We fit rows of air valves to packaging machines, one valve to each double-acting cylinder, and today we buy them in.
We want our own five-port, two-position (5/2) solenoid valve for these rows.

1. Power on drives the cylinder out. Power off brings it back with no second signal. The supply is 2 to 6 bar, filtered, with no oil added.
2. Flow: at least 400 Nl/min at 6 bar, with 1 bar lost in the valve.
3. Electricity: 24 V DC ±10%, at most 0.5 W at 24 V, left on for whole shifts in air of 0 to 45 °C. A lamp shows when it is on.
4. Duty: up to 3 cycles a second.
5. Size: at most 18 mm wide, so that ten fit on a short rail, 110 mm long and 65 mm high. At most 100 g, as some rows ride on moving arms.
6. It clips by hand to a 35 x 7.5 mm top-hat rail (EN 60715, 1 mm thick) and comes off with a screwdriver. Our end blocks clamp the row.
7. Air passes from valve to valve through our stacking bushes. Each side face needs three seats, 10 mm wide narrowing to 9.8 and 2.8 mm deep, round a way of at least 7.5 mm. The supply seat is 10.6 mm above the rail's face and 1.6 mm from its centre line, away from the plug. The exhausts are 14 mm to either side, 11.4 mm up.
8. Two 8 mm tubes push in and release by hand, and hold against a 100 N pull.
9. It takes our two-way plug: flat pins 0.8 x 0.5 mm, 2.2 mm apart, in a shroud 6.9 x 4.4 mm outside, with hooks for its lever 3 mm behind the mouth.
10. A fitter can shift it without power, with at most 25 N. It springs back, and a passing sleeve must not set it off.
11. 200,000 a year, at a works cost of at most €12.
12. We make small pneumatic parts in series. All turning on a piece must be done in one chucking, and assembly is by hand at benches.

## Design

**Half a watt cannot push the spool**

The valve has to slide a sealed spool a few millimetres. I allow 5 N for seal drag, an estimate still to be tested. A solenoid of 0.4 W gives under 1 N even across a gap of 0.2 mm, so it cannot drive the spool directly. It will work a tiny pilot valve instead, and the supply air will move the spool.

I size the pressure parts for 7 bar, which leaves room for a badly set regulator. The weakest shift comes at 2 bar, so that case sets the piston.

**Fitting everything into 18 mm**

The body is 16 mm wide. Two push-in fittings of 14.3 mm side by side would need over 28 mm, so they stand in line, 15.2 mm apart, on top. The three galleries cross the body below the spool, where the bushes need them.

The pilot and its solenoid stand 28.3 mm tall on a base 13.2 mm long. Laid along the spool's axis, with the plug at the end, they would make the valve 112 mm long. Upright at the end, they keep it to 97 mm.

**Air moves the spool both ways**

The spool runs in a 7 mm bore with a stroke of 3.4 mm. At rest, supply feeds output B and output A vents. Four nitrile rings do the switching. At mid-stroke all four stand on the edges of their lands, so one pair enters as the other leaves. The narrowest opening is a gap of about 0.75 mm round a 6.9 mm mean diameter, or 16 mm².

Supply air passes through the hollow spool to its far end and always pushes it home, with a light spring to help. An 11 mm piston at the other end drives it out. At 2 bar:

- Out: 19.0 N on the piston, less 7.7 N on the spool's end and 1.7 N of spring, leaves 9.6 N.
- Back: 7.7 N of air and at least 1.0 N of spring give 8.7 N.

An 8 mm piston would leave only 0.7 N on the way out, less than the drag. The piston is a separate acetal piece on the spool's end. Turned in one with the spool, it would need bar of more than twice the section.

**A pilot that moves 0.2 mm**

A nitrile poppet works between two seats. A spring of 0.34 N holds it on the 0.4 mm supply seat, through the armature and a thin stem. Current lifts the armature 0.2 mm to the pole. The poppet follows for 0.12 mm, pushed by a weak spring and the air, until it shuts the exhaust seat. The remaining 0.08 mm takes up wear and tolerance.

The 1,540 ohm winding takes 15.6 mA and the lamp 1.8 mA: about 17.4 mA at 24 V, or 0.42 W. The steel can, two flux plates, the armature and the pole carry the flux. The lamp and its resistor belong on the board, but are not drawn yet. The connector cover is clear polycarbonate, so the lamp will show through.

**The hand button is a valve too**

Pushing the spool by hand would mean reaching past the piston. Instead, a small acetal spool stands in the piston housing. At rest it connects the pilot to the piston. Pressed 1.5 mm, it shuts off the pilot and admits supply air. Its top stands only 0.3 mm proud of the tower, against accidents, and a spring pin keeps it from blowing out.

**Holding tubes and rail**

Each fitting is a plated brass shell with a tube seal, a stainless gripper of eight teeth, an acetal guide and a release collar. One S-shaped stainless plate, 1 mm thick, holds both shells by their necks, so both come off with two screws.

The foot hooks 1.4 mm under one flange of the rail. A sprung latch reaches 1.2 mm under the other and draws back 1.6 mm. Rigid stops beside the latch leave the rail 0.3 mm of play, so the valve cannot slide off its hook.

**What 200,000 a year and €12 ask for**

Milling the body from bar would spend machine time on galleries, pockets and air slots. Die casting gives all of these, and leaves the bore, its chambers and the small holes to cut. Zinc casts well too, but the body holds about 10 cm³ of metal: 27 g in aluminium A380, 66 g in zinc. Zinc would take the valve past 100 g.

- End cover, housing, port block, foot, pilot body and bobbin are moulded in PBT with 30% glass. Their air ways are cored to size, so nothing is cut afterwards. This asks for draft and even walls.
- The piston, button, rail latch, fitting guides and release collars are moulded in acetal.
- The spool and shells are turned in one chucking. The spool's long hole therefore enters from one end only.
- Pole and armature are sintered prisms, ground to length. The flux plates, grippers, retaining plate and plug pins are stamped, and the can is deep drawn.
- O-rings, lip seals, screws, lock washers, the spring pin, the sealing balls and the coil tape are bought.

**From bare body to tested valve**

The ringed spool goes into the body, then the spring and end cover. The housing gets its balls, button and pin, and is screwed on over its gasket. The pilot is built upward from its body: lift spring, poppet, seat insert, flux plates, armature, coil, pole, can. Board and cover follow, and two screws fix the pilot to the housing. The port block goes on, then the two loaded fittings in their plate. The foot with its latch closes the underside. Each valve is then tested for leaks and shifting at low and high pressure.

**Check against the brief**

1. Shifting from 2 to 6 bar: 8.7 N or more each way against an estimated 5 N of drag. To be tested in oil-free air.
2. Flow: 400 Nl/min needs about 7.3 mm² of effective area. The narrowest opening is 16 mm², but several lie in series: their joint effective area must be worked out, then tested.
3. Power: met, at a calculated 0.42 W with the lamp, which is still to be drawn. Hot and at 10% undervoltage I estimate 0.42 N of pull against 0.29 N needed. At 10% overvoltage the coil should reach about 72 °C in air of 45 °C. Both to be tested.
4. Three cycles a second: filling and venting should take about 55 ms of the 333 ms. To be tested.
5. Size: met, at 97 x 16 x 56.7 mm. Mass: met, at a calculated 85 g.
6. Rail: clips on, its 1.2 mm throat over the 1 mm flange. The screwdriver's way to the latch, under the housing, isn't shown and must be worked out.
7. Bush seats: met, at 10 to 9.8 mm wide and 2.8 mm deep round 7.7 mm; supply 10.6 mm up, 1.6 mm off centre; exhausts 11.4 mm up, 14 mm aside.
8. Tubes: the bore and release suit 8 mm tube. The 100 N pull is to be tested, above all on the retaining plate, which is only 2.3 mm wide behind each fitting. Bent between its screws by one such pull, that strip would see about 2,000 MPa, twice what full-hard 301 bears: the plate must first be thickened.
9. Plug: met, with pins 0.8 x 0.5 mm at 2.2 mm, shroud 6.9 x 4.4 mm, hooks 3 mm back.
10. Hand button: 8.3 N of spring, 5.3 N of air at 6 bar and up to 7 N of ring drag make about 21 N. The last 1.2 mm of travel lie below the tower's top, where a fingertip may not reach and a screwdriver will. A flat sleeve presses it 0.3 mm; air enters after 0.45 mm. Near rest the spring's 6.6 N alone is below the highest drag, but supply air under the button adds 1.2 N at 2 bar, just enough to return it. To be tested.
11. Cost: not costed, and due before release. The cast body, the cored plastics and the single coil serve it.
12. One chucking: met, with spool and shells bored from one end only. Bench assembly: still to be timed.

Some weak spots stay open. The button's ring seats must be held to 0.04 mm either way: tighter it sticks, wider it leaks. The pilot's short stroke needs a gauged seat and armatures picked by length. The release collar is kept in by a catch of only 0.3 mm a side, so a hard pull may draw it out; it must be deepened.

design.py (build123d, millimetres) builds the pieces and their assembly, and ends with product, the parts list, where each made piece names the folder of its shop programs. Its other words: bodies: what moves as one, the first standing still; joins: how the copies of a body hold; joints: a tree, each at 0 in the pose drawn; holds_by: the pair that keeps a setting, or hand, or load; flexible: thin and springy; stops: copies that meet at the end of a range; followers: pushed along until they touch; springs: their two ends; order: each copy with the way it comes from, and how far; show: about six seconds of the product at work; stands: false if it is held, hung or bolted down; mounted: what a wall, door or bench holds; bends: pressed aside as the other moves; part_of: the larger machine; in_place: wound, tied or threaded where it sits; yearly: how many are made in a year; spec: the ratings, loads, sizes and flows of such a product; tolerances: datums, sizes and fits that matter, by piece. Part 1 of 2:

FILE: design.py
"""5/2 air-piloted solenoid valve with push-in outputs, for stacking on a 35 mm top-hat rail."""
from math import cos, radians, sin, tan

from build123d import *


DRAFT, CAST_DRAFT, EDGE = 0.6, 2, 0.4
SLOPE = tan(radians(DRAFT))
CUT, STANDING = Mode.SUBTRACT, (Align.CENTER, Align.CENTER, Align.MIN)

# Body; heights count from its underside
BODY_L, BODY_W, BODY_H = 50, 16, 23
END = BODY_L / 2
GALLERIES = [(-14, 6.8), (0, 6), (14, 6.8)]  # EB, P, EA
GALLERY_D, BUSH_D, BUSH_DEPTH, BOSS_R = 8, 10, 2.8, 6.1
POCKET_X, POCKET_Z, BARREL_R, WEB_Y = 19.8, (9.3, 21.8), 5.5, 3
BARREL_FROM = (2.9, 10.7)  # the barrel lies bare from here on, below and above its axis
UPPER_PAD, LOWER_PAD, PAD_D = (20.8, 19.2), (22, 2.8), 5.2
AXIS_Z, BORE = 16.5, 7
CHAMBER_PITCH, CHAMBER_W, CHAMBER_D, LEAD_IN = 7, 3.1, 8.4, 0.3
CHAMBERS = [k * CHAMBER_PITCH for k in range(-2, 3)]  # EB, B, P, A, EA
LAND_EDGE, RAMP_KNEE, RAMP_ANGLES = 2.3, 1.9, (14, 30)  # from a chamber's middle; the rings meet only the flatter ramp
RAMP_R = BORE / 2 + (LAND_EDGE - RAMP_KNEE) * tan(radians(RAMP_ANGLES[0]))
RAMP_ENDS = [(RAMP_R, RAMP_KNEE), (RAMP_R + (RAMP_KNEE - CHAMBER_W / 2) * tan(radians(RAMP_ANGLES[1])), CHAMBER_W / 2)]
SLOT_W, SLOT_L = 3.8, 6.8  # cored ways into the chambers
GALLERY_SLOTS, OUTPUT_SLOTS = (CHAMBERS[::2], SLOT_W, 0, AXIS_Z - 1.8), (CHAMBERS[1::2], CHAMBER_W + 0.1, BODY_H, AXIS_Z + 1.2 - BODY_H)
RECESS_D, RECESS_DEPTH, BREATHER = 11.2, 2.1, (2, 1)  # room for the piston, and the width and depth of its vent
RISER_X, CHANNEL_X, CHANNEL_Y, CHANNEL_W = 19.4, 17.7, 5.2, 1.5  # pilot air from P
CHANNEL = [(0, 0), (0, CHANNEL_Y), (CHANNEL_X, CHANNEL_Y), (CHANNEL_X, 0), (RISER_X, 0)]
POST_D, POST_H = 5, 6.6

# Spool and piston
STROKE, SPOOL_D, NECK_D, SPIGOT_L, RETURN_WAY = 3.4, 6.94, 4, 2.5, 2.1
RING_BORE, RING_H, RING_W, GROOVE_W, HEAD_D, HEAD_W = 3.9, 1.6, 0.8, 0.9, 6.2, 1.9
RINGS = sorted(s * x for x in (LAND_EDGE, CHAMBERS[-1] - LAND_EDGE) for s in (-1, 1))  # at half stroke one pair has shut before the other opens
LIP_H, LIP_L, LIP_GROOVE, GUIDE_X, GUIDE_W = 1.5, 2, 2.1, 19.55, 3.6  # each end of the spool has a lip seal between two guide lands
SHOULDER = GUIDE_X + GUIDE_W / 2
SPOOL_END = SHOULDER + SPIGOT_L
CYLINDER_D, CYLINDER_L, PISTON_T, PISTON_BEAD, GATE_WELL = 11, 5.2, 3.1, 9.2, 0.6
PISTON_RING, PISTON_LIP_L, PISTON_GROOVE = 1.35, 1.5, 1.6  # close to the face, so that the lip stays in the cylinder at full stroke
PISTON_D, PISTON_L = CYLINDER_D - 0.4, END + CYLINDER_L - SHOULDER - STROKE / 2

# End cover, piston housing and override
CAP_W, CAP_H, COVER_L, HOUSING_L, HOUSING_RISE = 15.5, 24, 9.3, 12.2, 2
COVER_SCREWS = [(-5.7, 21.2), (5.7, 2.8)]
HOUSING_SCREWS = [(-y, z) for y, z in COVER_SCREWS]
DOWELS, DOWEL_D, DOWEL_L = [(-5.7, 21.2), (5.7, 11.8)], 1.6, 1.5  # centre the cylinder on the spool's bore
COVER_GRIP, HOUSING_GRIP = 7, 8.8
SPRING_WELL = 5
TOWER_X, TOWER_W, TOWER_TOP, TOWER_LEAN = (2.5, 11.4), 10.5, 29.5, 1.2
BUTTON_X, BUTTON_D, BUTTON_TOP, PIN_X, PIN_Z = 8.3, 4.6, 29.8, 3.4, 26.7
PRESS, STEM_BORE, WAIST_D, BALL_D, BUTTON_SEAT, BUTTON_FLANGE = 1.5, 3.35, 2.8, 3.5, 17, 25.3
SUPPLY_Z, DRIVE_Z, OUTPUT_Z, WAY_D = 4.7, 7.1, 9.5, 0.8  # pilot air ways
FEED_AT, FEED_TOP, FEED_D, FEED_BALL = (5.45, -2.8), 12.8, 1.15, 1.5  # the drive air rises into the corner of the cylinder's floor
FEED_BALL_Z, STAKE_DEPTH, STAKE_D = 1, 0.5, (4.2, 1.6)  # the hollows that the hot staking tips leave under the two balls
RING_CLEAR = 0.9  # the nearest that the button's ring comes to the drive way's middle
BUTTON_RING, STEM_RING, WAIST_L = DRIVE_Z - RING_CLEAR, OUTPUT_Z + PRESS + 2, 2.7
BEAD, GASKET_T, GASKET_SEAT, FACE_GLAND = 1, 1.25, 1, 0.72

# Port block and fittings; a fitting's heights count from the block's top
BLOCK_TOP, PLATE_T, PORT_X, DECK_L, DECK_W = 31.1, 1, 7.6, BODY_L - 0.4, BODY_W - 0.3
BLOCK_HALF = [(-21.6, -6.8, 0.8), (-15.9, -6.8, 0.5), (-15.3, -7.5, 0.5), (15.7, -7.5, 0.8), (15.7, -2.6, 3), (21.6, -2.6, 0.8)]
BLOCK_PLAN = BLOCK_HALF + [(-x, -y, r) for x, y, r in BLOCK_HALF]
PLATE_SCREWS, PLATE_HOLE = [(-18.3, -2), (18.3, 2)], 3.4
BLOCK_CORES = [(0, -4.9), (0, 4.9)]
SOCKET_D, SOCKET_DEPTH, FORK_W = 12, 6, 10.4
TUBE_BORE, TUBE_DEPTH, ORIFICE = 8.25, 18.5, 6  # push-in for 8 mm tube, ISO 14743
SHELL_D, SHELL_Z, GUIDE_TOP, COLLAR_D, COLLAR_UNDER, COLLAR_TOP = 14.3, (1.2, 11.1), 13.8, 14, 15.3, 17.4
RELEASE = COLLAR_UNDER - GUIDE_TOP  # the collar goes down until its flange meets the guide
SKIRT_D, SLEEVE_D, CATCH_D, NOSE_R, CATCH_Z, GRIP_Z = 12.8, 10.1, 10.9, 4.7, 11.9, 8.5
TEETH_ROOM = (11.9, 4.2)  # diameter, floor
SEAL_GROOVE, BEAD_GROOVE, SHELL_GROOVE = (10, 2, 3.5), (13.4, 9.2, 10.2), (9.6, -4.6, -2.6)  # diameter, from, to
GRIP_D, GRIP_T, TEETH = SKIRT_D - 0.1, 0.1, 8
TOOTH_ROOT, TOOTH_BEND, TOOTH_W, TOOTH_TAPER, TOOTH_RELIEF = 5.9, 0.45, (3, 1), 2.5, 0.2  # the bends' radius is that of the strip's middle
FINGER_L, FINGER_ANGLE, CLAW_L, CLAW_ANGLE = 2.1, 70, 2.2, 59  # a tooth is a spring finger that ends in a claw
SHOULDER_R = TOOTH_ROOT - TOOTH_BEND * tan(radians(FINGER_ANGLE / 2))
KNEE_R, KNEE_Z = SHOULDER_R - FINGER_L * cos(radians(FINGER_ANGLE)), GRIP_T / 2 - FINGER_L * sin(radians(FINGER_ANGLE))
NOSE_Z = GRIP_Z + KNEE_Z - (KNEE_R - NOSE_R) * tan(radians(CLAW_ANGLE)) + GRIP_T / 2 / cos(radians(CLAW_ANGLE)) - 0.05  # the claws press the collar up

# Foot, for top-hat rail EN 60715, 35 x 7.5
FOOT_X, FOOT_T, FOOT_H, HEEL_X, HEEL_TOP = (-24.5, 31.2), 4.6, 8.2, 23.3, -0.8
HEEL_LEAN = 0.45  # 3.5 degrees, where the mould shuts off the latch's windows
RAIL_W, RAIL_GAP, RAIL_X, HOOK = 35, 1.2, -15.9, 1.4
RAIL_END, RAIL_PLAY, STOP_W = RAIL_X + RAIL_W, 0.3, 9.2  # the rail lies between the hook and two rigid stops
LATCH_X, LATCH_W, LATCH_FLOOR, LATCH_BITE, LATCH_TRAVEL, LATCH_BAR = (22.2, 34.5), 5.6, -7.2, 1.2, 1.6, 1.5
RAIL_SPRING_X, RAIL_SPRING_Z = (LATCH_X[0] + LATCH_BAR, 29.3), -5.6
FOOT_SCREWS, FOOT_GRIP = [(-21.3, 0), (-7, 0.5), (7, 0.5), (21.8, 5.7)], 2.8

# Pilot valve, solenoid and connector
PILOT_L, PILOT_W, PILOT_Z = 13.2, 10, (0.7, 11.8)
PILOT_X = END + HOUSING_L + PILOT_L / 2
PILOT_SCREWS, PILOT_GRIP, PILOT_STEP = [(-3.3, 7.1), (3.3, 7.1)], 11.9, (0.5, 9)
PILOT_HOLE = (1.25, 4.8)  # diameter and depth, cored for the thread-forming screws
CAN_L, CAN_EDGE, CAN_TOP, CAN_R, CAN_T = 13, PILOT_Z[1] + 0.15, 29, 1.5, 0.4
DIMPLE_X, DIMPLE_Z, DIMPLE_D, DIMPLE_DEPTH = 2.8, 14.9, 1.3, 0.2
LIFT, SEAT_Z, NOZZLE_H, SUPPLY_D, EXHAUST_D, SEAT_LAND = 0.12, 7.3, 1.1, 0.4, 0.5, 0.05
POPPET_D, POPPET_T, POPPET_RIM, INSERT_D, INSERT_Z = 2.4, 1.5, 0.6, 5.2, (10.5, 11.4)
EXHAUST_Z = SEAT_Z + POPPET_T + LIFT
WELD_STOCK = 0.1  # a side, in the ultrasonic shear joints
CORE_L, CORE_W, CORE_R, POLE_Z, POLE_TOP, AIR_GAP = 5.8, 2.8, 0.5, 20.3, CAN_TOP - CAN_T, 0.2
COIL_W, TAPE_T, BOBBIN_T, FLUX_T, FLUX_ARMS = (4.55, 8.95), 0.06, 0.8, 1.2, (7.8, 4.5)
BOBBIN_Z, COIL_Z = PILOT_Z[1] + 2 * FLUX_T, (15.8, POLE_TOP - BOBBIN_T)
PEG_PITCH, PEG_D, PEG_DEPTH, TONGUE_X, TONGUE_W = (9.7, 6.4), 1.6, 1.8, 9.1, 5.8
CAN_NOTCH = [(-3, 10, 0.5), (3, 10, 0.5), (3, 18, 0.5), (-3, 18, 0.5)]
STEM_D, STEM_HEAD, STEM_SOCKET, POLE_WELL, POLE_SEAT = 0.3, (0.65, 0.15), 1, 4.3, 6.5
STEM_Z = (SEAT_Z + POPPET_T / 2, PILOT_Z[1] + STEM_SOCKET)
WIRE_D, LEAD_X, LEAD_Y, LEAD_Z, LEAD_L, LEAD_R = 0.8, 7.4, 1.7, 17.5, (3.2, 4.1), 1.2
HOOD_X, HOOD_L, HOOD_Z, HOOD_T = PILOT_X + PILOT_L / 2, 6.3, (9.2, 28.6), 1.1
HOOD_MID, HOOD_H = sum(HOOD_Z) / 2, HOOD_Z[1] - HOOD_Z[0]
HOLDER_L, BOARD, BARB_Z, BARB_X = 3.4, (7.5, 16.8, 0.8), (13.5, 23.5), 1.6
PLUG_Z, PLUG_W, PLUG_H, PLUG_L, PLUG_WALL = 12.25, 6.9, 4.4, 6, 1.15
CHEEK_W, CHEEK_Z, HOOK_X, RUNNER_X = 1.4, (9.6, 15.5), 9.3, 8  # a cheek at each side of the shroud: a hook above it, a runner below
PLUG_PITCH, BLADE_T, BLADE_W, BLADE_L, BLADE_TAIL, BLADE_COLLAR = 2.2, 0.5, 0.8, 6.8, 2, (1.8, 0.9)
BOARD_HOLES = [(PLUG_PITCH, PLUG_Z, 1.1), (2 * LEAD_Y, LEAD_Z, WIRE_D + 0.2)]  # pitch, height, diameter

SPRINGS = {  # wire, outside, active coils, free length, fitted length
    "Return spring": (0.4, 6, 6, 15, END + SPRING_WELL - SHOULDER + STROKE / 2),
    "Button spring": (0.5, 4.4, 8, 14, BUTTON_FLANGE - BUTTON_SEAT),
    "Poppet spring": (0.12, 1.1, 16, 7.3, POLE_WELL + AIR_GAP),
    "Lift spring": (0.12, 1.9, 5, 2.8, NOZZLE_H + POPPET_T - POPPET_RIM),
    "Rail spring": (0.4, 3.1, 5, 6.6, RAIL_SPRING_X[1] - RAIL_SPRING_X[0]),
}
O_RINGS = {  # bore and cord before fitting
    "Face ring": (8, 1), "Button ring": (1.15, 1), "Stem ring": (1.7, 1), "Shell ring": (9.3, 1.5), "Tube seal": (7.7, 1.2), "Pilot ring": (1.5, 1),
}
LIP_SEALS = {"Piston ring": (CYLINDER_D, PISTON_LIP_L), "End ring": (BORE, LIP_L)}  # the bore that each runs in, and its length
BUTTON_GROOVES = [(BUTTON_RING, *O_RINGS["Button ring"]), (STEM_RING, *O_RINGS["Stem ring"])]  # squeezed 18%, and greased for life
GROOVE_PLAY, RING_SEAT_BAND, BUTTON_LAND, BUTTON_END = 0.35, 0.04, 2.4, BUTTON_RING - 1.1

# Drilled holes: mouth, direction, drill, depth, and for tapped ones thread and thread depth
UP, DOWN, LEFT, RIGHT = (0, 0, 1), (0, 0, -1), (-1, 0, 0), (1, 0, 0)
BODY_HOLES = [
    *[((-END, y, z), RIGHT, 1.6, 4.6, 2, 3.9) for y, z in COVER_SCREWS],
    *[((END, y, z), LEFT, 1.6, 4.6, 2, 3.9) for y, z in HOUSING_SCREWS],
    *[((END, y, z), LEFT, DOWEL_D, DOWEL_L + 0.3) for y, z in DOWELS],
    *[((x, y, 0), UP, 1.6, 6.7, 2, 6) for x, y in FOOT_SCREWS],
    *[((x, y, BODY_H + POST_H), DOWN, 2.5, 6.4, 3, 5.4) for x, y in PLATE_SCREWS],
    ((RISER_X, 0, 0), UP, 1.2, SUPPLY_Z + 0.6),
    ((END, 0, SUPPLY_Z), LEFT, 1.2, END - RISER_X - 0.1),
]
SPOOL_HOLES = [((0, 0, SPOOL_END), DOWN, RETURN_WAY, SPOOL_END + 0.6), ((NECK_D / 2, 0, 0), LEFT, 1.2, NECK_D)]
POLE_HOLES = [((0, 0, POLE_TOP - POLE_Z), DOWN, 1.2, POLE_WELL)]
ARMATURE_HOLES = [((0, 0, PILOT_Z[1]), UP, STEM_D + 0.1, STEM_SOCKET - 0.03)]


def turned(profile):
    """A solid of revolution about Z from (radius, height) corners."""
    with BuildPart() as solid:
        with BuildSketch(Plane.XZ):
            Polygon(*profile, align=None)
        revolve(axis=Axis.Z)
    return solid.part


def rounded(corners):
    """A flat outline from (x, y, radius) corners."""
    with BuildSketch() as outline:
        Polygon(*[c[:2] for c in corners], align=None)
        for x, y, radius in corners:
            fillet(outline.vertices().sort_by_distance((x, y, 0))[0], radius)
    return outline.sketch


def window(u0, u1, v0, v1, radius=0.5):
    return rounded([(u0, v0, radius), (u1, v0, radius), (u1, v1, radius), (u0, v1, radius)])


def drilled(at, way, drill, depth, thread=0, thread_depth=0):
    """The room that a drill, and its tap or reamer, leave."""
    mouth = [(thread / 2, 0), (thread / 2, thread_depth), (drill / 2, thread_depth)] if thread else [(drill / 2, 0)]
    return Plane(at, z_dir=way) * turned([(0, 0), *mouth, (drill / 2, depth), (0, depth + 0.3 * drill)])


def with_holes(blank, holes):
    with BuildPart() as piece:
        add(blank)
        add([drilled(*hole) for hole in holes], mode=CUT)
    return piece.part


def along_x(solid, z=0):
    return Location((0, 0, z), (0, 90, 0)) * solid


def head_seats(screws, d, mouth):
    """Counterbores that open to the nearer side."""
    with BuildSketch() as seats:
        with Locations(*screws):
            Circle(d / 2)
        with Locations(*[(y + (d if y > 0 else -d) / 2, z) for y, z in screws]):
            Rectangle(d, mouth)
    return seats.sketch


def oblong(width):
    """An outline at an even distance round the solenoid's core."""
    with BuildSketch() as outline:
        RectangleRounded(CORE_L + width - CORE_W, width, CORE_R + (width - CORE_W) / 2)
    return outline.sketch


def foot_ways(grow=0):
    """The mouths of the three cored ways, and the channel that leads from P round EA to the pilot's riser."""
    with BuildSketch() as ways:
        with Locations(*[(x, 0) for x in CHAMBERS[::2]]):
            RectangleRounded(SLOT_W + 2 * grow, SLOT_L + 2 * grow, 1 + grow)
        for a, b in zip(CHANNEL, CHANNEL[1:]):
            SlotCenterPoint((Vector(a) + b) / 2, b, CHANNEL_W + 2 * grow)
        if grow:  # the tie that makes the gasket one piece
            with Locations((CHAMBERS[1], 1 - SLOT_L / 2)):
                Rectangle(2 * CHAMBER_PITCH - SLOT_W, 2 * grow - BEAD)
    return ways.sketch


def housing_ways(grow=0):
    """The supply way's mouth, and the link from the drive way to the cylinder's feed."""
    with BuildSketch() as ways:
        with Locations((0, SUPPLY_Z)):
            Circle(0.65 + grow)
        SlotCenterPoint((FEED_AT[1] / 2, DRIVE_Z), (FEED_AT[1], DRIVE_Z), 1.2 + 2 * grow)
    return ways.sketch


def body_side():
    """What the die takes out of the front of the body."""
    face = Plane.XZ.offset(BODY_W / 2)
    upper, lower = ([(s * x, z) for s in (-1, 1)] for x, z in (UPPER_PAD, LOWER_PAD))
    with BuildPart() as side:
        with BuildSketch(face) as pocket:
            with Locations((0, sum(POCKET_Z) / 2)):
                Rectangle(2 * POCKET_X, POCKET_Z[1] - POCKET_Z[0])
            with Locations(*GALLERIES):
                Circle(BOSS_R, mode=CUT)
            with Locations(*[(s * POCKET_X, POCKET_Z[0]) for s in (-1, 1)]):
                Rectangle(6, 3.4, mode=CUT)
            with Locations(*upper):
                Circle(PAD_D / 2 + 0.2, mode=CUT)
            fillet(pocket.vertices().group_by(Axis.Y)[0], 2)
            fillet(pocket.vertices().filter_by_position(Axis.Y, POCKET_Z[0] + 1.6, POCKET_Z[0] + 1.8), 0.6)
            fillet(pocket.vertices().group_by(Axis.Y)[-1], 0.5)
        extrude(amount=WEB_Y - BODY_W / 2, taper=CAST_DRAFT)
        with BuildSketch(Plane.XZ):
            Polygon((-END, 0), (BARREL_FROM[0], 0), (BARREL_FROM[0], AXIS_Z), (BARREL_FROM[1], AXIS_Z), (BARREL_FROM[1], BODY_H), (-END, BODY_H), align=None)
        extrude(amount=BARREL_R, mode=CUT)
        with Locations((0, 0, AXIS_Z)):
            Cylinder(BARREL_R, BODY_L, rotation=(0, 90, 0), mode=CUT)
        with BuildSketch(face):  # reliefs round the ejector pads
            with Locations(*upper):
                Circle(PAD_D / 2 + 1)
            with Locations((-END, 0), (END, 0)):
                RectangleRounded(13, 12, 3)
            with Locations(*upper, *lower):
                Circle(PAD_D / 2, mode=CUT)
        extrude(amount=-0.45)
        with BuildSketch(face):
            with Locations(*upper, *lower):
                Circle(PAD_D / 2)
        extrude(amount=-0.2)
        bush, way, floor = BUSH_D / 2, GALLERY_D / 2, BODY_W / 2 - BUSH_DEPTH
        gallery = turned([(0, 0), (way - 0.15, 0), (way, floor - 0.5), (way + 0.35, floor - 0.5), (way + 0.45, floor), (bush - 0.1, floor), (bush, BODY_W / 2), (0, BODY_W / 2)])
        with Locations(*[Location((x, 0, z), (90, 0, 0)) for x, z in GALLERIES]):
            add(gallery)
    return side.part


def chamber_slots(places, width, face, depth):
    with BuildPart() as slots:
        with BuildSketch(Plane.XY.offset(face)):
            with Locations(*[(x, 0) for x in places]):
                RectangleRounded(width, SLOT_L, 1)
        extrude(amount=depth, taper=CAST_DRAFT)
    return slots.part


def post(play=0):
    r = POST_D / 2 + play
    return turned([(0, 0), (r + EDGE, 0), (r, EDGE), (r - 0.12, POST_H + play), (0, POST_H + play)])


def body_casting():
    """The body without its bore and drilled holes."""
    with BuildPart() as body:
        Box(BODY_L, BODY_W, BODY_H, align=STANDING)
        with Locations(*[(x, y, BODY_H) for x, y in PLATE_SCREWS]):  # posts that locate the port block
            add(post())
        side = body_side()
        add(side, mode=CUT)
        mirror(side, Plane.XZ, mode=CUT)
        add([chamber_slots(*slots) for slots in (GALLERY_SLOTS, OUTPUT_SLOTS)], mode=CUT)
    return body.part


def make_body():
    land, floor = BORE / 2, END - RECESS_DEPTH
    wall = [(land, LAND_EDGE), *RAMP_ENDS, (CHAMBER_D / 2, CHAMBER_W / 2)]
    chamber = [(r, -dx) for r, dx in wall] + wall[::-1]
    bore = [(0, -END), (land, -END), *[(r, x + dx) for x in CHAMBERS for r, dx in chamber], (land, floor - LEAD_IN / tan(radians(RAMP_ANGLES[1]))),
            (land + LEAD_IN, floor), (RECESS_D / 2, floor), (RECESS_D / 2, END), (0, END)]
    with BuildPart() as body:
        add(body_casting())
        add(along_x(turned(bore), AXIS_Z), mode=CUT)
        with Locations((END, BODY_W / 2, AXIS_Z)):
            Box(2 * BREATHER[1], BODY_W, BREATHER[0], mode=CUT)
    return with_holes(body.part, BODY_HOLES)


def ring_groove(z, root, width):
    """The room of a groove round Z."""
    return turned([(root / 2, z - width / 2), (root + 1, z - width / 2), (root + 1, z + width / 2), (root / 2, z + width / 2)])


def make_spool():
    """Its middle always stands in supply air, which passes through it to the return chamber."""
    with BuildPart() as spool:
        Cylinder(NECK_D / 2, 2 * SPOOL_END)
        chamfer(spool.edges().filter_by(GeomType.CIRCLE), LEAD_IN)
        with Locations(*[(0, 0, z) for z in RINGS]):
            Cylinder(HEAD_D / 2, HEAD_W)
        chamfer(spool.edges().filter_by(GeomType.CIRCLE).group_by(SortBy.RADIUS)[-1], LEAD_IN)
        with Locations((0, 0, -GUIDE_X), (0, 0, GUIDE_X)):
            Cylinder(SPOOL_D / 2, GUIDE_W)
            add(ring_groove(0, BORE - 2 * LIP_H, LIP_GROOVE), mode=CUT)
        add([ring_groove(z, NECK_D, GROOVE_W) for z in RINGS], mode=CUT)
    return with_holes(spool.part, SPOOL_HOLES)


def make_spool_ring():
    """A tall oval section, squeezed 5% and greased; its deep groove holds it while it crosses a chamber."""
    with BuildPart() as ring:
        with BuildSketch(Plane.XZ):
            with Locations(((RING_BORE + RING_H) / 2, 0)):
                SlotOverall(RING_H, RING_W)
        revolve(axis=Axis.Z)
    return ring.part


def make_piston():
    """The seal snaps over a low bead, and the air presses it on the flange behind. The gate lies in the hollow of the face, clear of the cylinder."""
    rim, bead, socket = PISTON_D / 2, PISTON_BEAD / 2, NECK_D / 2 - 0.04
    with BuildPart() as piston:
        add(turned([(0, GATE_WELL), (1.3, GATE_WELL), (1.6, 0), (2.2, 0), (bead, 0.1), (bead, PISTON_RING), (rim, PISTON_RING), (rim, PISTON_T),
                    (3.25, PISTON_T), (3.2, PISTON_L), (socket, PISTON_L), (socket, PISTON_L - SPIGOT_L), (socket - 0.2, 2.2), (0, 2.2)]))
        add(ring_groove(PISTON_RING, CYLINDER_D - 2 * LIP_H, PISTON_GROOVE), mode=CUT)
    return piston.part


def make_end_cover():
    with BuildPart() as cover:
        with BuildSketch(Plane.YZ):
            add(window(-CAP_W / 2, CAP_W / 2, 0, CAP_H, 0.6))
        extrude(amount=-COVER_L, taper=DRAFT)
        fillet(cover.faces().sort_by(Axis.X)[0].edges(), 0.3)
        with BuildSketch(Plane.YZ.offset(-COVER_L)):  # name panel
            add(window(-4.2, 4.2, 12, 15.2, 0.2))
        extrude(amount=0.25, mode=CUT)
        with BuildSketch(Plane.YZ.offset(-COVER_GRIP)):
            add(head_seats(COVER_SCREWS, 4.4, 2.4))
        extrude(amount=-COVER_L, mode=CUT)
        with BuildSketch(Plane.YZ):
            with Locations(*COVER_SCREWS):
                Circle(1.1)
        extrude(amount=-COVER_L, mode=CUT)
        with BuildSketch(Plane.YZ):  # coring
            add(rounded([(-6, 1.8, 0.8), (2.6, 1.8, 0.8), (2.6, 5.9, 0.8), (6, 5.9, 0.8), (6, 10.4, 0.8), (-6, 10.4, 0.8)]))
            with Locations((5.2, 21.5)):
                Circle(1.2)
        extrude(amount=2 - COVER_L, taper=1, mode=CUT)
        add(along_x(turned([(0, 0), (5.05, 0), (5.05, -FACE_GLAND), (3.4, -FACE_GLAND), (3.2, -SPRING_WELL), (0, -SPRING_WELL)]), AXIS_Z), mode=CUT)
        stop = END - SPOOL_END - STROKE / 2  # the post that stops the spool
        add(along_x(turned([(0, -SPRING_WELL), (1.9, -SPRING_WELL), (1.8, stop), (0, stop)]), AXIS_Z))
        with Locations((stop, 0, AXIS_Z)):  # keeps the spool's air way open
            Box(1.6, NECK_D, 1, mode=CUT)
    return cover.part


def button_bore():
    """Two core pins meet at the drive way, where no ring passes. Supply air lies under the waist, the pilot's output above it."""
    plug, waist, stem, half = BALL_D / 2 - 0.02, WAIST_D / 2, STEM_BORE / 2, WAIST_L / 2
    return Pos(BUTTON_X) * turned([
        (0, 0), (plug, 0), (plug, DRIVE_Z - half - 0.75), (waist, DRIVE_Z - half), (waist, DRIVE_Z + half), (stem - 0.04, DRIVE_Z + half + 0.3),
        (stem + 0.03, BUTTON_SEAT - 0.3), (stem + 0.15, BUTTON_SEAT), (BUTTON_D / 2, BUTTON_SEAT), (BUTTON_D / 2 + 0.15, TOWER_TOP), (0, TOWER_TOP)])


def core_pin(root, tip, y, z, d=WAY_D):
    """A drafted hole along X, of that diameter at its tip."""
    return Pos(Y=y) * along_x(turned([(0, root), (d / 2 + SLOPE * abs(tip - root), root), (d / 2, tip), (0, tip)]), z)


def feed_riser():
    """Cored from below, and shut there by a ball."""
    seat, r = FEED_BALL / 2 - 0.008, FEED_D / 2
    return Pos(FEED_AT) * turned([(0, 0), (seat, 0), (seat, 2), (r + SLOPE * FEED_TOP, 2.5), (r, FEED_TOP), (0, FEED_TOP)])


def staked_collar(ball, z):
    with BuildPart() as collar:
        with BuildSketch(Plane.XY.offset(STAKE_DEPTH)):
            Circle(ball / 2 + 0.1)
        extrude(amount=z - STAKE_DEPTH)
        with Locations((0, 0, z)):
            Sphere(ball / 2, mode=CUT)
    return collar.part


def housing_blank():
    crest = CAP_H + HOUSING_RISE
    with BuildPart() as housing:
        with BuildSketch(Plane.YZ):
            add(window(-CAP_W / 2, CAP_W / 2, 0, TOWER_TOP, 0.6))
        extrude(amount=HOUSING_L, taper=DRAFT)
        with BuildSketch(Plane.XZ):  # shoulders that rise toward the solenoid
            Polygon((0, CAP_H), (TOWER_X[1], crest), (HOUSING_L, CAP_H), (HOUSING_L, TOWER_TOP), (0, TOWER_TOP), align=None)
        extrude(amount=CAP_W, both=True, mode=CUT)
        fillet(housing.edges().filter_by_position(Axis.Z, CAP_H + 0.5, crest - 0.5).filter_by(lambda e: e.length > TOWER_X[1]), 0.6)
        with BuildSketch(Plane.XY.offset(CAP_H - 0.2)):
            add(window(*TOWER_X, -TOWER_W / 2, TOWER_W / 2, 0.6))
        with BuildSketch(Plane.XY.offset(TOWER_TOP)):
            add(window(TOWER_X[0] + TOWER_LEAN, TOWER_X[1] - 0.1, 0.1 - TOWER_W / 2, TOWER_W / 2 - 0.1, 0.6))
        loft(ruled=True)
        fillet(housing.faces().sort_by(Axis.Z)[-1].edges(), 0.3)
        with BuildSketch(Plane.YZ.offset(HOUSING_L)):  # steps beside the pilot's pad
            with Locations((-CAP_W / 2, 0), (CAP_W / 2, 0)):
                Rectangle(CAP_W - PILOT_W, 12.8)
                Rectangle(9.4, 9)
        extrude(amount=-1.4, mode=CUT)
        with BuildSketch(Plane.YZ.offset(HOUSING_GRIP)):
            add(head_seats(HOUSING_SCREWS, 4.2, 2.6))
        extrude(amount=HOUSING_L, mode=CUT)
        with BuildSketch(Plane.YZ):
            with Locations(*HOUSING_SCREWS):
                Circle(1.1)
        extrude(amount=HOUSING_L, mode=CUT)
        with BuildSketch(Plane.YZ):
            with Locations(*DOWELS):
                Circle(DOWEL_D / 2 - 0.02)
        extrude(amount=-DOWEL_L)
        chamfer(housing.edges().group_by(Axis.X)[0], 0.2)
        r = CYLINDER_D / 2
        add(along_x(turned([(0, 0), (r + 0.25, 0), (r + 0.05, 0.35), (r, CYLINDER_L), (0, CYLINDER_L)]), AXIS_Z), mode=CUT)
        with BuildSketch(Plane.YZ):  # gasket seat
            add(housing_ways(BEAD + 0.15))
        extrude(amount=GASKET_SEAT, mode=CUT)
        with BuildSketch(Plane.YZ):  # coring
            add(window(3, 6.3, 1.5, 10))
        extrude(amount=5.2, taper=1, mode=CUT)
        with BuildSketch(Plane.YZ.offset(HOUSING_L)):  # coring
            add([window(-6.3, -3.6, FEED_TOP + 0.6, 22.4), window(3.6, 6.3, 9.4, 18)])
        extrude(amount=-5.5, taper=1, mode=CUT)
        with BuildSketch(Plane.YZ.offset(HOUSING_L)):  # coring beside the feed
            add(window(-6.5, -5, 7.6, 12.2))
        extrude(amount=-9.5, taper=1, mode=CUT)
        add(button_bore(), mode=CUT)
        add([core_pin(root, BUTTON_X, 0, z) for root, z in ((0, SUPPLY_Z), (0, DRIVE_Z), (HOUSING_L, SUPPLY_Z), (HOUSING_L, OUTPUT_Z))], mode=CUT)
        add([feed_riser(), core_pin(0, *FEED_AT, DRIVE_Z)], mode=CUT)
        add([core_pin(HOUSING_L, HOUSING_L - PILOT_HOLE[1], y, z, PILOT_HOLE[0]) for y, z in PILOT_SCREWS], mode=CUT)
        add([core_pin(0, PIN_X, 0, PIN_Z, 2.3), core_pin(PIN_X, BUTTON_X, 0, PIN_Z, 0.92)], mode=CUT)  # the pin is driven flush with this floor
    return housing.part


def make_piston_housing():
    """The mouth of each seat is heat staked round its ball, and the air presses the ball on that collar."""
    with BuildPart() as housing:
        add(housing_blank())
        for place, z, ball, tip in zip(((BUTTON_X, 0), FEED_AT), (BALL_D / 2, FEED_BALL_Z), (BALL_D, FEED_BALL), STAKE_D):
            with Locations(place):
                Cylinder(tip / 2, STAKE_DEPTH, align=STANDING, mode=CUT)
                add(staked_collar(ball, z))
    return housing.part


def make_override_button():
    """A small 3/2 valve: pressed, its ring leaves the bore's waist and lets supply air in, and its cone seats on the waist and shuts off the pilot."""
    head, stem, land, neck, waist = BUTTON_D / 2, STEM_BORE / 2 - 0.15, BUTTON_LAND / 2, 0.75, WAIST_D / 2
    seat, roof = DRIVE_Z + WAIST_L / 2 + PRESS, PIN_Z + 0.7 + PRESS
    cone = [(r, seat + (r - waist) / tan(radians(30))) for r in (neck, stem)]
    valve = [(land, BUTTON_END), (land, BUTTON_RING + 1.1), (neck, BUTTON_RING + 1.5), *cone]
    with BuildPart() as button:
        add(turned([(0, BUTTON_END), *valve, (stem, BUTTON_FLANGE), (head, BUTTON_FLANGE), (head, PIN_Z - 0.5), (neck, PIN_Z - 0.5), (neck, roof),
                    (head, roof), (head, BUTTON_TOP - 0.1), (head - 0.1, BUTTON_TOP), (0.6, BUTTON_TOP), (0, BUTTON_TOP - 0.4)]))
        add([ring_groove(z, bore, cord + GROOVE_PLAY) for z, bore, cord in BUTTON_GROOVES], mode=CUT)
    return button.part


def gasket(ways):
    with BuildPart() as seal:
        with BuildSketch():
            add(ways(BEAD))
            add(ways(), mode=CUT)
        extrude(amount=GASKET_T)
    return seal.part


def make_housing_gasket():
    return gasket(housing_ways)


def make_foot_gasket():
    return gasket(foot_ways)


def latch_pocket():
    """Open to the top and the rear, round the post that the spring bears on."""
    side = LATCH_W / 2 + 0.1
    with BuildPart() as pocket:
        with BuildSketch(Plane.XY.offset(LATCH_FLOOR)):
            add(window(*LATCH_X, -side, side, 0.2))
        extrude(amount=-LATCH_FLOOR, taper=-DRAFT)
        with BuildSketch(Plane.XY.offset(LATCH_FLOOR)):
            add(window(RAIL_SPRING_X[1], FOOT_X[1] + 0.8, -1.55, 1.55, 0.2))
        extrude(amount=-LATCH_FLOOR, taper=DRAFT, mode=CUT)
    return pocket.part


def make_rail_foot():
    """The hook takes one flange of the rail; as the valve swings down, the latch rides over the other."""
    (x0, x1), throat, side = FOOT_X, -FOOT_T - RAIL_GAP, LATCH_W / 2 + 0.1
    with BuildPart() as foot:
        with BuildSketch(Plane.XZ) as outline:
            Polygon((x0, 0), (x0 + 0.1, -FOOT_T), (RAIL_X - 2.7, -FOOT_T), (RAIL_X - 2.4, -FOOT_H), (RAIL_X - 0.8, -FOOT_H), (RAIL_X + HOOK, throat - 0.6),
                    (RAIL_X + HOOK, throat), (RAIL_X, throat), (RAIL_X, -FOOT_T), (HEEL_X, -FOOT_T), (HEEL_X + 0.1, -FOOT_H), (x1 - HEEL_LEAN, -FOOT_H),
                    (x1, HEEL_TOP), (END, HEEL_TOP), (END, 0), align=None)
            fillet(outline.vertices().filter_by_position(Axis.Y, -FOOT_H, throat - 0.1), EDGE)
        extrude(amount=CAP_W / 2, both=True)
        with BuildSketch():
            add(window(x0 - 1, x1 + 1, -CAP_W / 2, CAP_W / 2))
        extrude(amount=-FOOT_H, taper=DRAFT, mode=Mode.INTERSECT)
        with BuildSketch(Plane.XY.offset(-FOOT_T)):  # stops for the rail's edge
            add(window(RAIL_END + RAIL_PLAY, HEEL_X + 1, -STOP_W / 2, STOP_W / 2, 0.2))
        extrude(amount=-1.6, taper=1)
        add(latch_pocket(), mode=CUT)
        with BuildSketch(Plane.XY.offset(-FOOT_T)):  # way for the latch's nose
            add(window(RAIL_END - 1, RAIL_SPRING_X[0] + LATCH_TRAVEL, -side, side, 0.1))
        extrude(amount=-FOOT_H, taper=-DRAFT, mode=CUT)
        with BuildSketch():
            add(foot_ways(BEAD + 0.1))
            with Locations(*[(x, 0) for x in CHAMBERS[::4]]):  # islands that keep the gasket out of the exhausts
                RectangleRounded(SLOT_W - 0.7, SLOT_L - 0.7, 0.65, mode=CUT)
        extrude(amount=-GASKET_SEAT, mode=CUT)
        with BuildSketch(Plane.XY.offset(-FOOT_T)):  # coring
            for x, length in ((-12.3, 3.4), (0, 6), (13.3, 5.4)):  # ribs between them keep the gasket pressed
                with Locations((x, 0)), GridLocations(0, 4.2, 1, 3):
                    RectangleRounded(length, 1.6, EDGE)
        extrude(amount=1.8, taper=1, mode=CUT)
        with BuildSketch(Plane.XY.offset(-2.8)):  # coring
            add([window(END + 0.2, x1 - 1.8, a, b) for a, b in ((-6.2, -4.5), (4.5, 6.2))])
        extrude(amount=-FOOT_H, taper=-1, mode=CUT)
        with BuildSketch(Plane.XY.offset(-FOOT_GRIP)):
            with Locations(*FOOT_SCREWS[:-1]):
                Circle(2.15)
            add(head_seats(FOOT_SCREWS[-1:], 4.2, 4.2))
        extrude(amount=-FOOT_H, taper=-DRAFT, mode=CUT)
        with Locations(*FOOT_SCREWS):
            Hole(1.1)
    return foot.part


def latch_window():
    with BuildPart() as room:
        with BuildSketch(Plane.XY.offset(LATCH_FLOOR)):
            add(window(RAIL_SPRING_X[0], LATCH_X[1] - LATCH_BAR, -1.65, 1.65, 0.2))
        extrude(amount=-LATCH_FLOOR, taper=-DRAFT)
    return room.part


def make_rail_latch():
    """Slides in the foot's heel, under the body; a blade twisted between the heel and its tail draws it back."""
    (x0, x1), nose, throat, back = LATCH_X, RAIL_END - LATCH_BITE, -FOOT_T - RAIL_GAP, FOOT_X[1] - 0.2
    with BuildPart() as latch:
        with BuildSketch(Plane.XZ):
            Polygon((nose, throat), (nose, throat - 0.3), (nose + LATCH_TRAVEL, -FOOT_H), (x0 + LATCH_BAR, -FOOT_H), (x0 + LATCH_BAR, LATCH_FLOOR),
                    (x1, LATCH_FLOOR), (x1 - 0.1, -2), (x1 - LATCH_BAR + 0.2, -2), (x1 - LATCH_BAR - 0.2, -FOOT_T), (back, -FOOT_T), (back - 0.1, -0.1),
                    (x0 + 0.06, -0.1), (x0 - 0.03, throat), align=None)
        extrude(amount=LATCH_W / 2, both=True)
        with BuildSketch(Plane.XY.offset(-FOOT_H)):
            add(window(nose - 1, x1 + 1, -LATCH_W / 2, LATCH_W / 2))
        extrude(amount=FOOT_H, taper=DRAFT, mode=Mode.INTERSECT)
        add(latch_window(), mode=CUT)
    return latch.part


def make_port_block():
    height, deck, ports = BLOCK_TOP - BODY_H, CAP_H - BODY_H, [(-PORT_X, 0), (PORT_X, 0)]
    r, floor = SOCKET_D / 2, height - SOCKET_DEPTH
    socket = turned([(0, 0), (5.05, 0), (5.05, FACE_GLAND), (3.4, FACE_GLAND), (3.4, floor), (r, floor), (r, height - 2.2), (r + 0.35, height - 1.4),
                     (r + 0.4, height + PLATE_T), (0, height + PLATE_T)])
    with BuildPart() as block:
        with BuildSketch(Plane.XY.offset(deck)):
            add(rounded(BLOCK_PLAN))
        extrude(amount=height - deck + PLATE_T)
        draft(block.faces().filter_by(Plane.XY, reverse=True), Plane.XY.offset(deck), DRAFT)
        with BuildSketch(Plane.XY.offset(height)):  # leaves a lug in the mouth of each fork of the plate
            Rectangle(BODY_L, BODY_W)
            with Locations((PORT_X, -BODY_W / 2), (-PORT_X, BODY_W / 2)):
                Rectangle(FORK_W - 0.4, 6.4, mode=CUT)
        extrude(amount=PLATE_T, mode=CUT)
        with BuildSketch():
            Rectangle(DECK_L, 2 * DECK_W)
        extrude(amount=deck)
        fillet(block.faces().filter_by(Plane.XY).sort_by(Axis.Z)[1].inner_wires()[0].edges(), EDGE)
        with BuildSketch(Plane.YZ):  # the deck's sides, bevelled up into the blend
            Polygon((DECK_W / 2, 0), (DECK_W, 0), (DECK_W, 2 * deck), (DECK_W / 2 - 0.3, 2 * deck), (DECK_W / 2 - 0.3, deck + 0.05), (DECK_W / 2, deck - 0.25), align=None)
            mirror(about=Plane.YZ)
        extrude(amount=END, both=True, mode=CUT)
        with Locations(*ports):
            add(socket, mode=CUT)
        with Locations(*[(x, 0, height) for x, _ in ports]):  # notches for prising the fittings out
            Box(3.3, BODY_W, 2.6, mode=CUT)
        with Locations((-20.6, 5.2, deck), (20.6, -5.2, deck)):  # panels of the port letters
            Box(2.8, 2.8, 0.3, mode=CUT)
        with Locations(*BLOCK_CORES):
            Cone(1.4, 1.25, POST_H, align=STANDING, mode=CUT)
        with Locations(*PLATE_SCREWS):
            add(post(0.1), mode=CUT)
            Hole(PLATE_HOLE / 2)
    return block.part


FORK = [(PORT_X - FORK_W / 2, -7.5, 0.5), (PORT_X - FORK_W / 2, FORK_W / 2, 5.1), (PORT_X + FORK_W / 2, FORK_W / 2, 5.1), (PORT_X + FORK_W / 2, -7.5, 0.5)]
PLATE_PLAN = [(s * x, s * y, r) for s in (1, -1) for x, y, r in BLOCK_HALF[:3] + FORK + BLOCK_HALF[3:]]


def make_retaining_plate():
    with BuildPart() as plate:
        with BuildSketch():
            add(rounded(PLATE_PLAN))
            with Locations(*PLATE_SCREWS):
                Circle(PLATE_HOLE / 2, mode=CUT)
        extrude(amount=PLATE_T)
    return plate.part


SHELL_NECK, SHELL_STEM, SHELL_END, SHELL_BEVEL, GUIDE_SHOULDER = FORK_W - 0.2, SOCKET_D - 0.15, -SOCKET_DEPTH, 0.6, SHELL_Z[1] + 0.1


def make_fitting_shell():
    rim, neck, stem, stop = SHELL_D / 2, SHELL_NECK / 2, SHELL_STEM / 2, COLLAR_TOP - TUBE_DEPTH
    (low, top), (room, floor) = SHELL_Z, TEETH_ROOM
    groove = lambda r, d, a, b: [(r, a), (d / 2, a), (d / 2, b), (r, b)]
    outside = [(stem - LEAD_IN, SHELL_END), (stem, SHELL_END + LEAD_IN), *groove(stem, *SHELL_GROOVE), (stem, 0), (neck, 0), (neck, low),
               (rim - SHELL_BEVEL, low), (rim, low + SHELL_BEVEL), (rim, top)]
    inside = [(ORIFICE / 2, SHELL_END), (ORIFICE / 2, stop), (TUBE_BORE / 2, stop), *groove(TUBE_BORE / 2, *SEAL_GROOVE), (TUBE_BORE / 2, floor),
              (room / 2, floor), (room / 2, GRIP_Z), (SKIRT_D / 2, GRIP_Z), *groove(SKIRT_D / 2, *BEAD_GROOVE), (SKIRT_D / 2, top - SHELL_BEVEL), (BEAD_GROOVE[0] / 2, top)]
    return turned(outside + inside[::-1])


def make_fitting_guide():
    """The slope behind its bead bears on the edge of the shell's groove, and draws the skirt down on the gripper."""
    rim, skirt, bore, low, shoulder = SHELL_D / 2, SKIRT_D / 2, SLEEVE_D / 2 + 0.1, GRIP_Z + GRIP_T, GUIDE_SHOULDER
    bead, a, b = BEAD_GROOVE
    with BuildPart() as guide:
        add(turned([(bore + 0.44, low), (skirt, low), (skirt, a), (bead / 2, b - 0.3), (bead / 2, b - 0.16), (skirt, b + 0.04), (skirt, shoulder), (rim, shoulder),
                    (rim - 0.05, GUIDE_TOP - 0.2), (rim - 0.25, GUIDE_TOP), (bore + 0.2, GUIDE_TOP), (bore + 0.03, GUIDE_TOP - 0.3), (bore, CATCH_Z), (bore + 0.4, CATCH_Z)]))
        with Locations((0.9 - rim, 0, GUIDE_TOP)):  # ejector mark
            Cylinder(0.5, 0.3, mode=CUT)
    return guide.part


def make_release_collar():
    """Its thin sleeve snaps through the guide by a bead all round, which then holds it in."""
    bore, sleeve, bead, rim = TUBE_BORE / 2, SLEEVE_D / 2, CATCH_D / 2, COLLAR_D / 2
    with BuildPart() as collar:
        add(turned([(bore + 0.09, NOSE_Z), (NOSE_R, NOSE_Z), (sleeve, NOSE_Z + 1.6), (sleeve, CATCH_Z - 1.2), (bead, CATCH_Z - 0.3), (bead, CATCH_Z),
                    (sleeve, CATCH_Z), (sleeve, COLLAR_UNDER), (rim, COLLAR_UNDER), (rim, COLLAR_TOP), (bore + 0.1, COLLAR_TOP), (bore, COLLAR_UNDER)]))
        fillet(collar.faces().sort_by(Axis.Z)[-1].edges(), EDGE)
        with Locations((1.4 - rim, 0, COLLAR_TOP)):  # ejector mark
            Cylinder(0.6, 0.3, mode=CUT)
    return collar.part


def make_gripper():
    """The claws stand on 7.5 mm under the raised collar and brace against the tube's pull; the collar's nose slides down them and spreads them to 9.2."""
    root, tip = TOOTH_W
    claw = Location((KNEE_R, 0, KNEE_Z), (0, 180 - CLAW_ANGLE, 0)) * Pos(CLAW_L)
    with BuildPart() as tooth:
        with BuildLine():
            FilletPolyline((TOOTH_ROOT + GRIP_T, 0, GRIP_T / 2), (SHOULDER_R, 0, GRIP_T / 2), (KNEE_R, 0, KNEE_Z), claw.position, radius=TOOTH_BEND)
        with BuildSketch(Plane.YZ.offset(TOOTH_ROOT + GRIP_T)):
            Rectangle(root, GRIP_T, align=(Align.CENTER, Align.MIN))
        sweep()
        with BuildSketch(claw):
            Polygon((0, tip / 2), (0, root / 2), (-TOOTH_TAPER, root / 2), align=None)
            mirror(about=Plane.XZ)
        extrude(amount=2 * GRIP_T, both=True, mode=CUT)
    with BuildPart() as gripper:
        with BuildSketch():
            Circle(GRIP_D / 2)
            Polygon(*[Vector(TOOTH_ROOT, y).rotate(Axis.Z, (k + 0.5) * 360 / TEETH) for k in range(TEETH) for y in (-root / 2 - TOOTH_RELIEF, root / 2 + TOOTH_RELIEF)], align=None, mode=CUT)
        extrude(amount=GRIP_T)
        with PolarLocations(0, TEETH, start_angle=180 / TEETH):
            add(tooth.part)
    return gripper.part


def valve_bore(stock=0):
    """One core forms orifice, supply seat, the poppet's guide and the insert's seat."""
    way, floor, guide, seat, (under, top) = SUPPLY_D / 2, SEAT_Z - NOZZLE_H, POPPET_D / 2 + 0.1, INSERT_D / 2, INSERT_Z
    step = top - 0.2 if stock else under
    return turned([(0, SUPPLY_Z), (way - 0.01, SUPPLY_Z), (way, SEAT_Z), (way + SEAT_LAND, SEAT_Z), (0.6, SEAT_Z - 0.3), (0.7, floor), (guide - 0.03, floor),
                   (guide, EXHAUST_Z), (seat - WELD_STOCK, EXHAUST_Z), (seat - WELD_STOCK, step), (seat, step), (seat, PILOT_Z[1]), (0, PILOT_Z[1])])


def make_pilot_body(stock=0):
    """As welded; as moulded, the seats of the insert and of the bobbin's pegs are narrower by the stock that melts."""
    half, side, (low, top) = PILOT_L / 2, PILOT_W / 2, PILOT_Z
    narrow = side - PILOT_L * SLOPE
    with BuildPart() as pilot:
        with BuildSketch(Plane.XY.offset(low)):
            add(rounded([(-half, -side, 0.1), (half, -narrow, EDGE), (half, narrow, EDGE), (-half, side, 0.1)]))
        extrude(amount=top - low)
        split(bisect_by=Plane((-half, 0, low), z_dir=(-SLOPE, 0, 1)))
        with Locations((half, 0)):  # step under the connector
            Box(2 * PILOT_STEP[0], PILOT_W, PILOT_STEP[1], align=STANDING, mode=CUT)
        add(valve_bore(stock), mode=CUT)
        with BuildSketch(Plane.XY.offset(INSERT_Z[1])):  # free room under the armature, and the exhaust groove
            add(oblong(CORE_W + 0.6))
            with Locations((0, side / 2)):
                Rectangle(1.5, side)
        extrude(amount=top, mode=CUT)
        with Locations((0, 0, top)), GridLocations(*PEG_PITCH, 2, 2):
            CounterBoreHole(PEG_D / 2 - WELD_STOCK, PEG_D / 2, 0.4 if stock else PEG_DEPTH, PEG_DEPTH + 0.4)
        face = Plane.YZ.offset(-half)
        with BuildSketch(face.offset(PILOT_GRIP)):
            add(head_seats(PILOT_SCREWS, 3.5, 3.4))
        extrude(amount=PILOT_L, mode=CUT)
        with Locations(*[face * Pos(y, z) for y, z in PILOT_SCREWS]):
            Cone(0.97, 0.85, PILOT_GRIP, align=STANDING, mode=CUT)
        with Locations(*[face * Pos(0, z) for z in (SUPPLY_Z, OUTPUT_Z)]):  # seats of the ports' rings
            Cylinder(1.8, FACE_GLAND, align=STANDING, mode=CUT)
        add([core_pin(-half, 0.6, 0, SUPPLY_Z, 1), core_pin(-half, -POPPET_D / 2, 0, OUTPUT_Z)], mode=CUT)
    return pilot.part


def make_seat_insert():
    """Carries the exhaust seat; it sinks into its shear joint to a gauged depth, which sets the poppet's lift."""
    way, (under, top) = EXHAUST_D / 2, INSERT_Z
    return turned([(way, EXHAUST_Z), (way + SEAT_LAND, EXHAUST_Z), (1.1, EXHAUST_Z + 0.6), (1.3, under), (INSERT_D / 2, under), (INSERT_D / 2, top), (way + 0.2, top)])


def make_poppet_stem():
    (head, high), (low, top) = STEM_HEAD, STEM_Z
    return turned([(0, low - high), (head / 2, low - high), (head / 2, low), (STEM_D / 2, low), (STEM_D / 2, top), (0, top)])


def make_poppet():
    """The armature holds it on the supply seat by its stem; once that lifts, the spring under its rim carries it to the exhaust seat."""
    rim, top = POPPET_D / 2, SEAT_Z + POPPET_T
    with BuildPart() as poppet:
        add(turned([(0, SEAT_Z), (0.75, SEAT_Z), (0.78, top - POPPET_RIM), (rim, top - POPPET_RIM), (rim, top), (0, top)]))
        add(make_poppet_stem(), mode=CUT)
    return poppet.part


def pole_compact(stock=0):
    with BuildPart() as pole:
        with BuildSketch():
            add(oblong(CORE_W))
        extrude(amount=POLE_TOP - POLE_Z + stock)
    return pole.part


def make_pole():
    """Pressed flush into the bobbin; the can bears on its end and carries the flux back."""
    return with_holes(pole_compact(), POLE_HOLES)

def armature_compact(stock=0):
    with BuildPart() as armature:
        with BuildSketch(Plane.XY.offset(PILOT_Z[1])):
            add(oblong(CORE_W))
        extrude(amount=POLE_Z - AIR_GAP - PILOT_Z[1] + stock)
    return armature.part


def make_armature():
    """Rests on the poppet's stem alone. It is picked from ground lengths to give the stroke; its PTFE coat keeps it from sticking to the pole."""
    return with_holes(armature_compact(), ARMATURE_HOLES)


CAN_INSIDE = (CAN_L - 2 * CAN_T, PILOT_W - 2 * CAN_T)
FLANGE_PLAY = 0.07
FLANGE = (*[size - 2 * FLANGE_PLAY for size in CAN_INSIDE], CAN_R - CAN_T)
BOBBIN_BORE, FLUX_HOLE = CORE_W + 0.15, CORE_W + 0.25
FLUX_L, FLUX_W = (size - 0.1 for size in CAN_INSIDE)
FLUX_CORNER = [(FLUX_L, FLUX_ARMS[1]), FLUX_ARMS, (FLUX_ARMS[0], FLUX_W)]
FLUX_PLAN = [(a * x / 2, b * y / 2, FLUX_T / 2) for a, b in ((1, 1), (-1, 1), (-1, -1), (1, -1)) for x, y in FLUX_CORNER[::a * b]]


def make_flux_plate():
    """Notched at the corners for the bobbin's pegs."""
    with BuildPart() as plate:
        with BuildSketch():
            add(rounded(FLUX_PLAN))
            add(oblong(FLUX_HOLE), mode=CUT)
        extrude(amount=FLUX_T)
    return plate.part


def dimples(side):
    """The four stakes that hold the can on the bobbin, from a face at that distance from the middle."""
    with BuildPart() as stakes:
        with BuildSketch(Plane.XZ.offset(side)):
            with Locations((-DIMPLE_X, DIMPLE_Z), (DIMPLE_X, DIMPLE_Z)):
                Circle(DIMPLE_D / 2)
        extrude(amount=-DIMPLE_DEPTH)
        mirror(about=Plane.XZ)
    return stakes.part


def make_bobbin():
    with BuildPart() as bobbin:
        add(Pos(Z=FLANGE_PLAY) * can_form(CAN_T + FLANGE_PLAY))  # top flange, rounded to the can's corners
        split(bisect_by=Plane.XY.offset(COIL_Z[1]))
        with BuildSketch(Plane.XY.offset(BOBBIN_Z)):  # base, with the tongue that carries the connector
            RectangleRounded(*FLANGE)
            add(window(0, TONGUE_X, -TONGUE_W / 2, TONGUE_W / 2, 0.3))
        extrude(amount=COIL_Z[0] - BOBBIN_Z)
        with BuildSketch(Plane.XY.offset(COIL_Z[0])):
            add(oblong(COIL_W[0]))
        extrude(amount=COIL_Z[1] - COIL_Z[0])
        with BuildSketch():
            add(oblong(BOBBIN_BORE))
        extrude(amount=POLE_TOP - POLE_SEAT, mode=CUT)
        with BuildSketch(Plane.XY.offset(POLE_TOP)):  # grips the pole
            add(oblong(CORE_W - 0.05))
        extrude(amount=-POLE_SEAT, mode=CUT)
        with BuildSketch(Plane.XY.offset(BOBBIN_Z)):  # pegs, welded into the pilot body until the flux plates are tight
            with GridLocations(*PEG_PITCH, 2, 2):
                Circle(PEG_D / 2 + 0.03)
        extrude(amount=-2 * FLUX_T - PEG_DEPTH, taper=DRAFT)
        add(dimples(CAN_INSIDE[1] / 2), mode=CUT)
        with BuildSketch(Plane.XY.offset(LEAD_Z)):
            with Locations((LEAD_X, -LEAD_Y), (LEAD_X, LEAD_Y)):
                Circle((WIRE_D - 0.01) / 2)
        extrude(amount=BOBBIN_Z - LEAD_Z, mode=CUT)
    return bobbin.part


def make_winding():
    with BuildPart() as winding:
        with BuildSketch():
            add(oblong(COIL_W[1]))
            add(oblong(COIL_W[0]), mode=CUT)
        extrude(amount=COIL_Z[1] - COIL_Z[0])
        with BuildSketch():  # both ends of the wire run along the flange and are wrapped on the terminals
            with Locations((LEAD_X, -LEAD_Y), (LEAD_X, LEAD_Y)):
                Rectangle(LEAD_X / 2, 0.2, align=(Align.MAX, Align.CENTER))
                Circle(WIRE_D / 2 + 0.15)
                Circle(WIRE_D / 2, mode=CUT)
        extrude(amount=0.2)
    return winding.part


def make_coil_tape():
    with BuildPart() as tape:
        with BuildSketch(Plane.XY.offset(0.2)):
            add(oblong(COIL_W[1] + 2 * TAPE_T))
            add(oblong(COIL_W[1]), mode=CUT)
        extrude(amount=COIL_Z[1] - COIL_Z[0] - 0.4)
    return tape.part


def make_coil_terminal():
    with BuildPart() as terminal:
        with BuildLine():
            FilletPolyline((0, 0, -LEAD_L[0]), (0, 0, 0), (LEAD_L[1], 0, 0), radius=LEAD_R)
        with BuildSketch(Plane.XY.offset(-LEAD_L[0])):
            Circle(WIRE_D / 2)
        sweep()
    return terminal.part


def can_form(inset=0, low=CAN_EDGE):
    """The can as a solid, to its outside or, with the wall as inset, to its inside."""
    with BuildPart() as form:
        with BuildSketch(Plane.XY.offset(low)):
            Rectangle(CAN_L - 2 * inset, PILOT_W - 2 * inset)
        extrude(amount=CAN_TOP - inset - low)
        fillet(form.edges().filter_by_position(Axis.Z, low + 1, CAN_TOP), CAN_R - inset)
    return form.part


def can_blank():
    with BuildPart() as can:
        add(can_form())
        add(can_form(CAN_T), mode=CUT)
        with BuildSketch(Plane.YZ):  # way out for tongue and wire ends
            add(rounded(CAN_NOTCH))
        extrude(amount=CAN_L, mode=CUT)
    return can.part


def make_can():
    with BuildPart() as can:
        add(can_blank())
        add(dimples(CAN_INSIDE[1] / 2))
        add(dimples(PILOT_W / 2), mode=CUT)
    return can.part
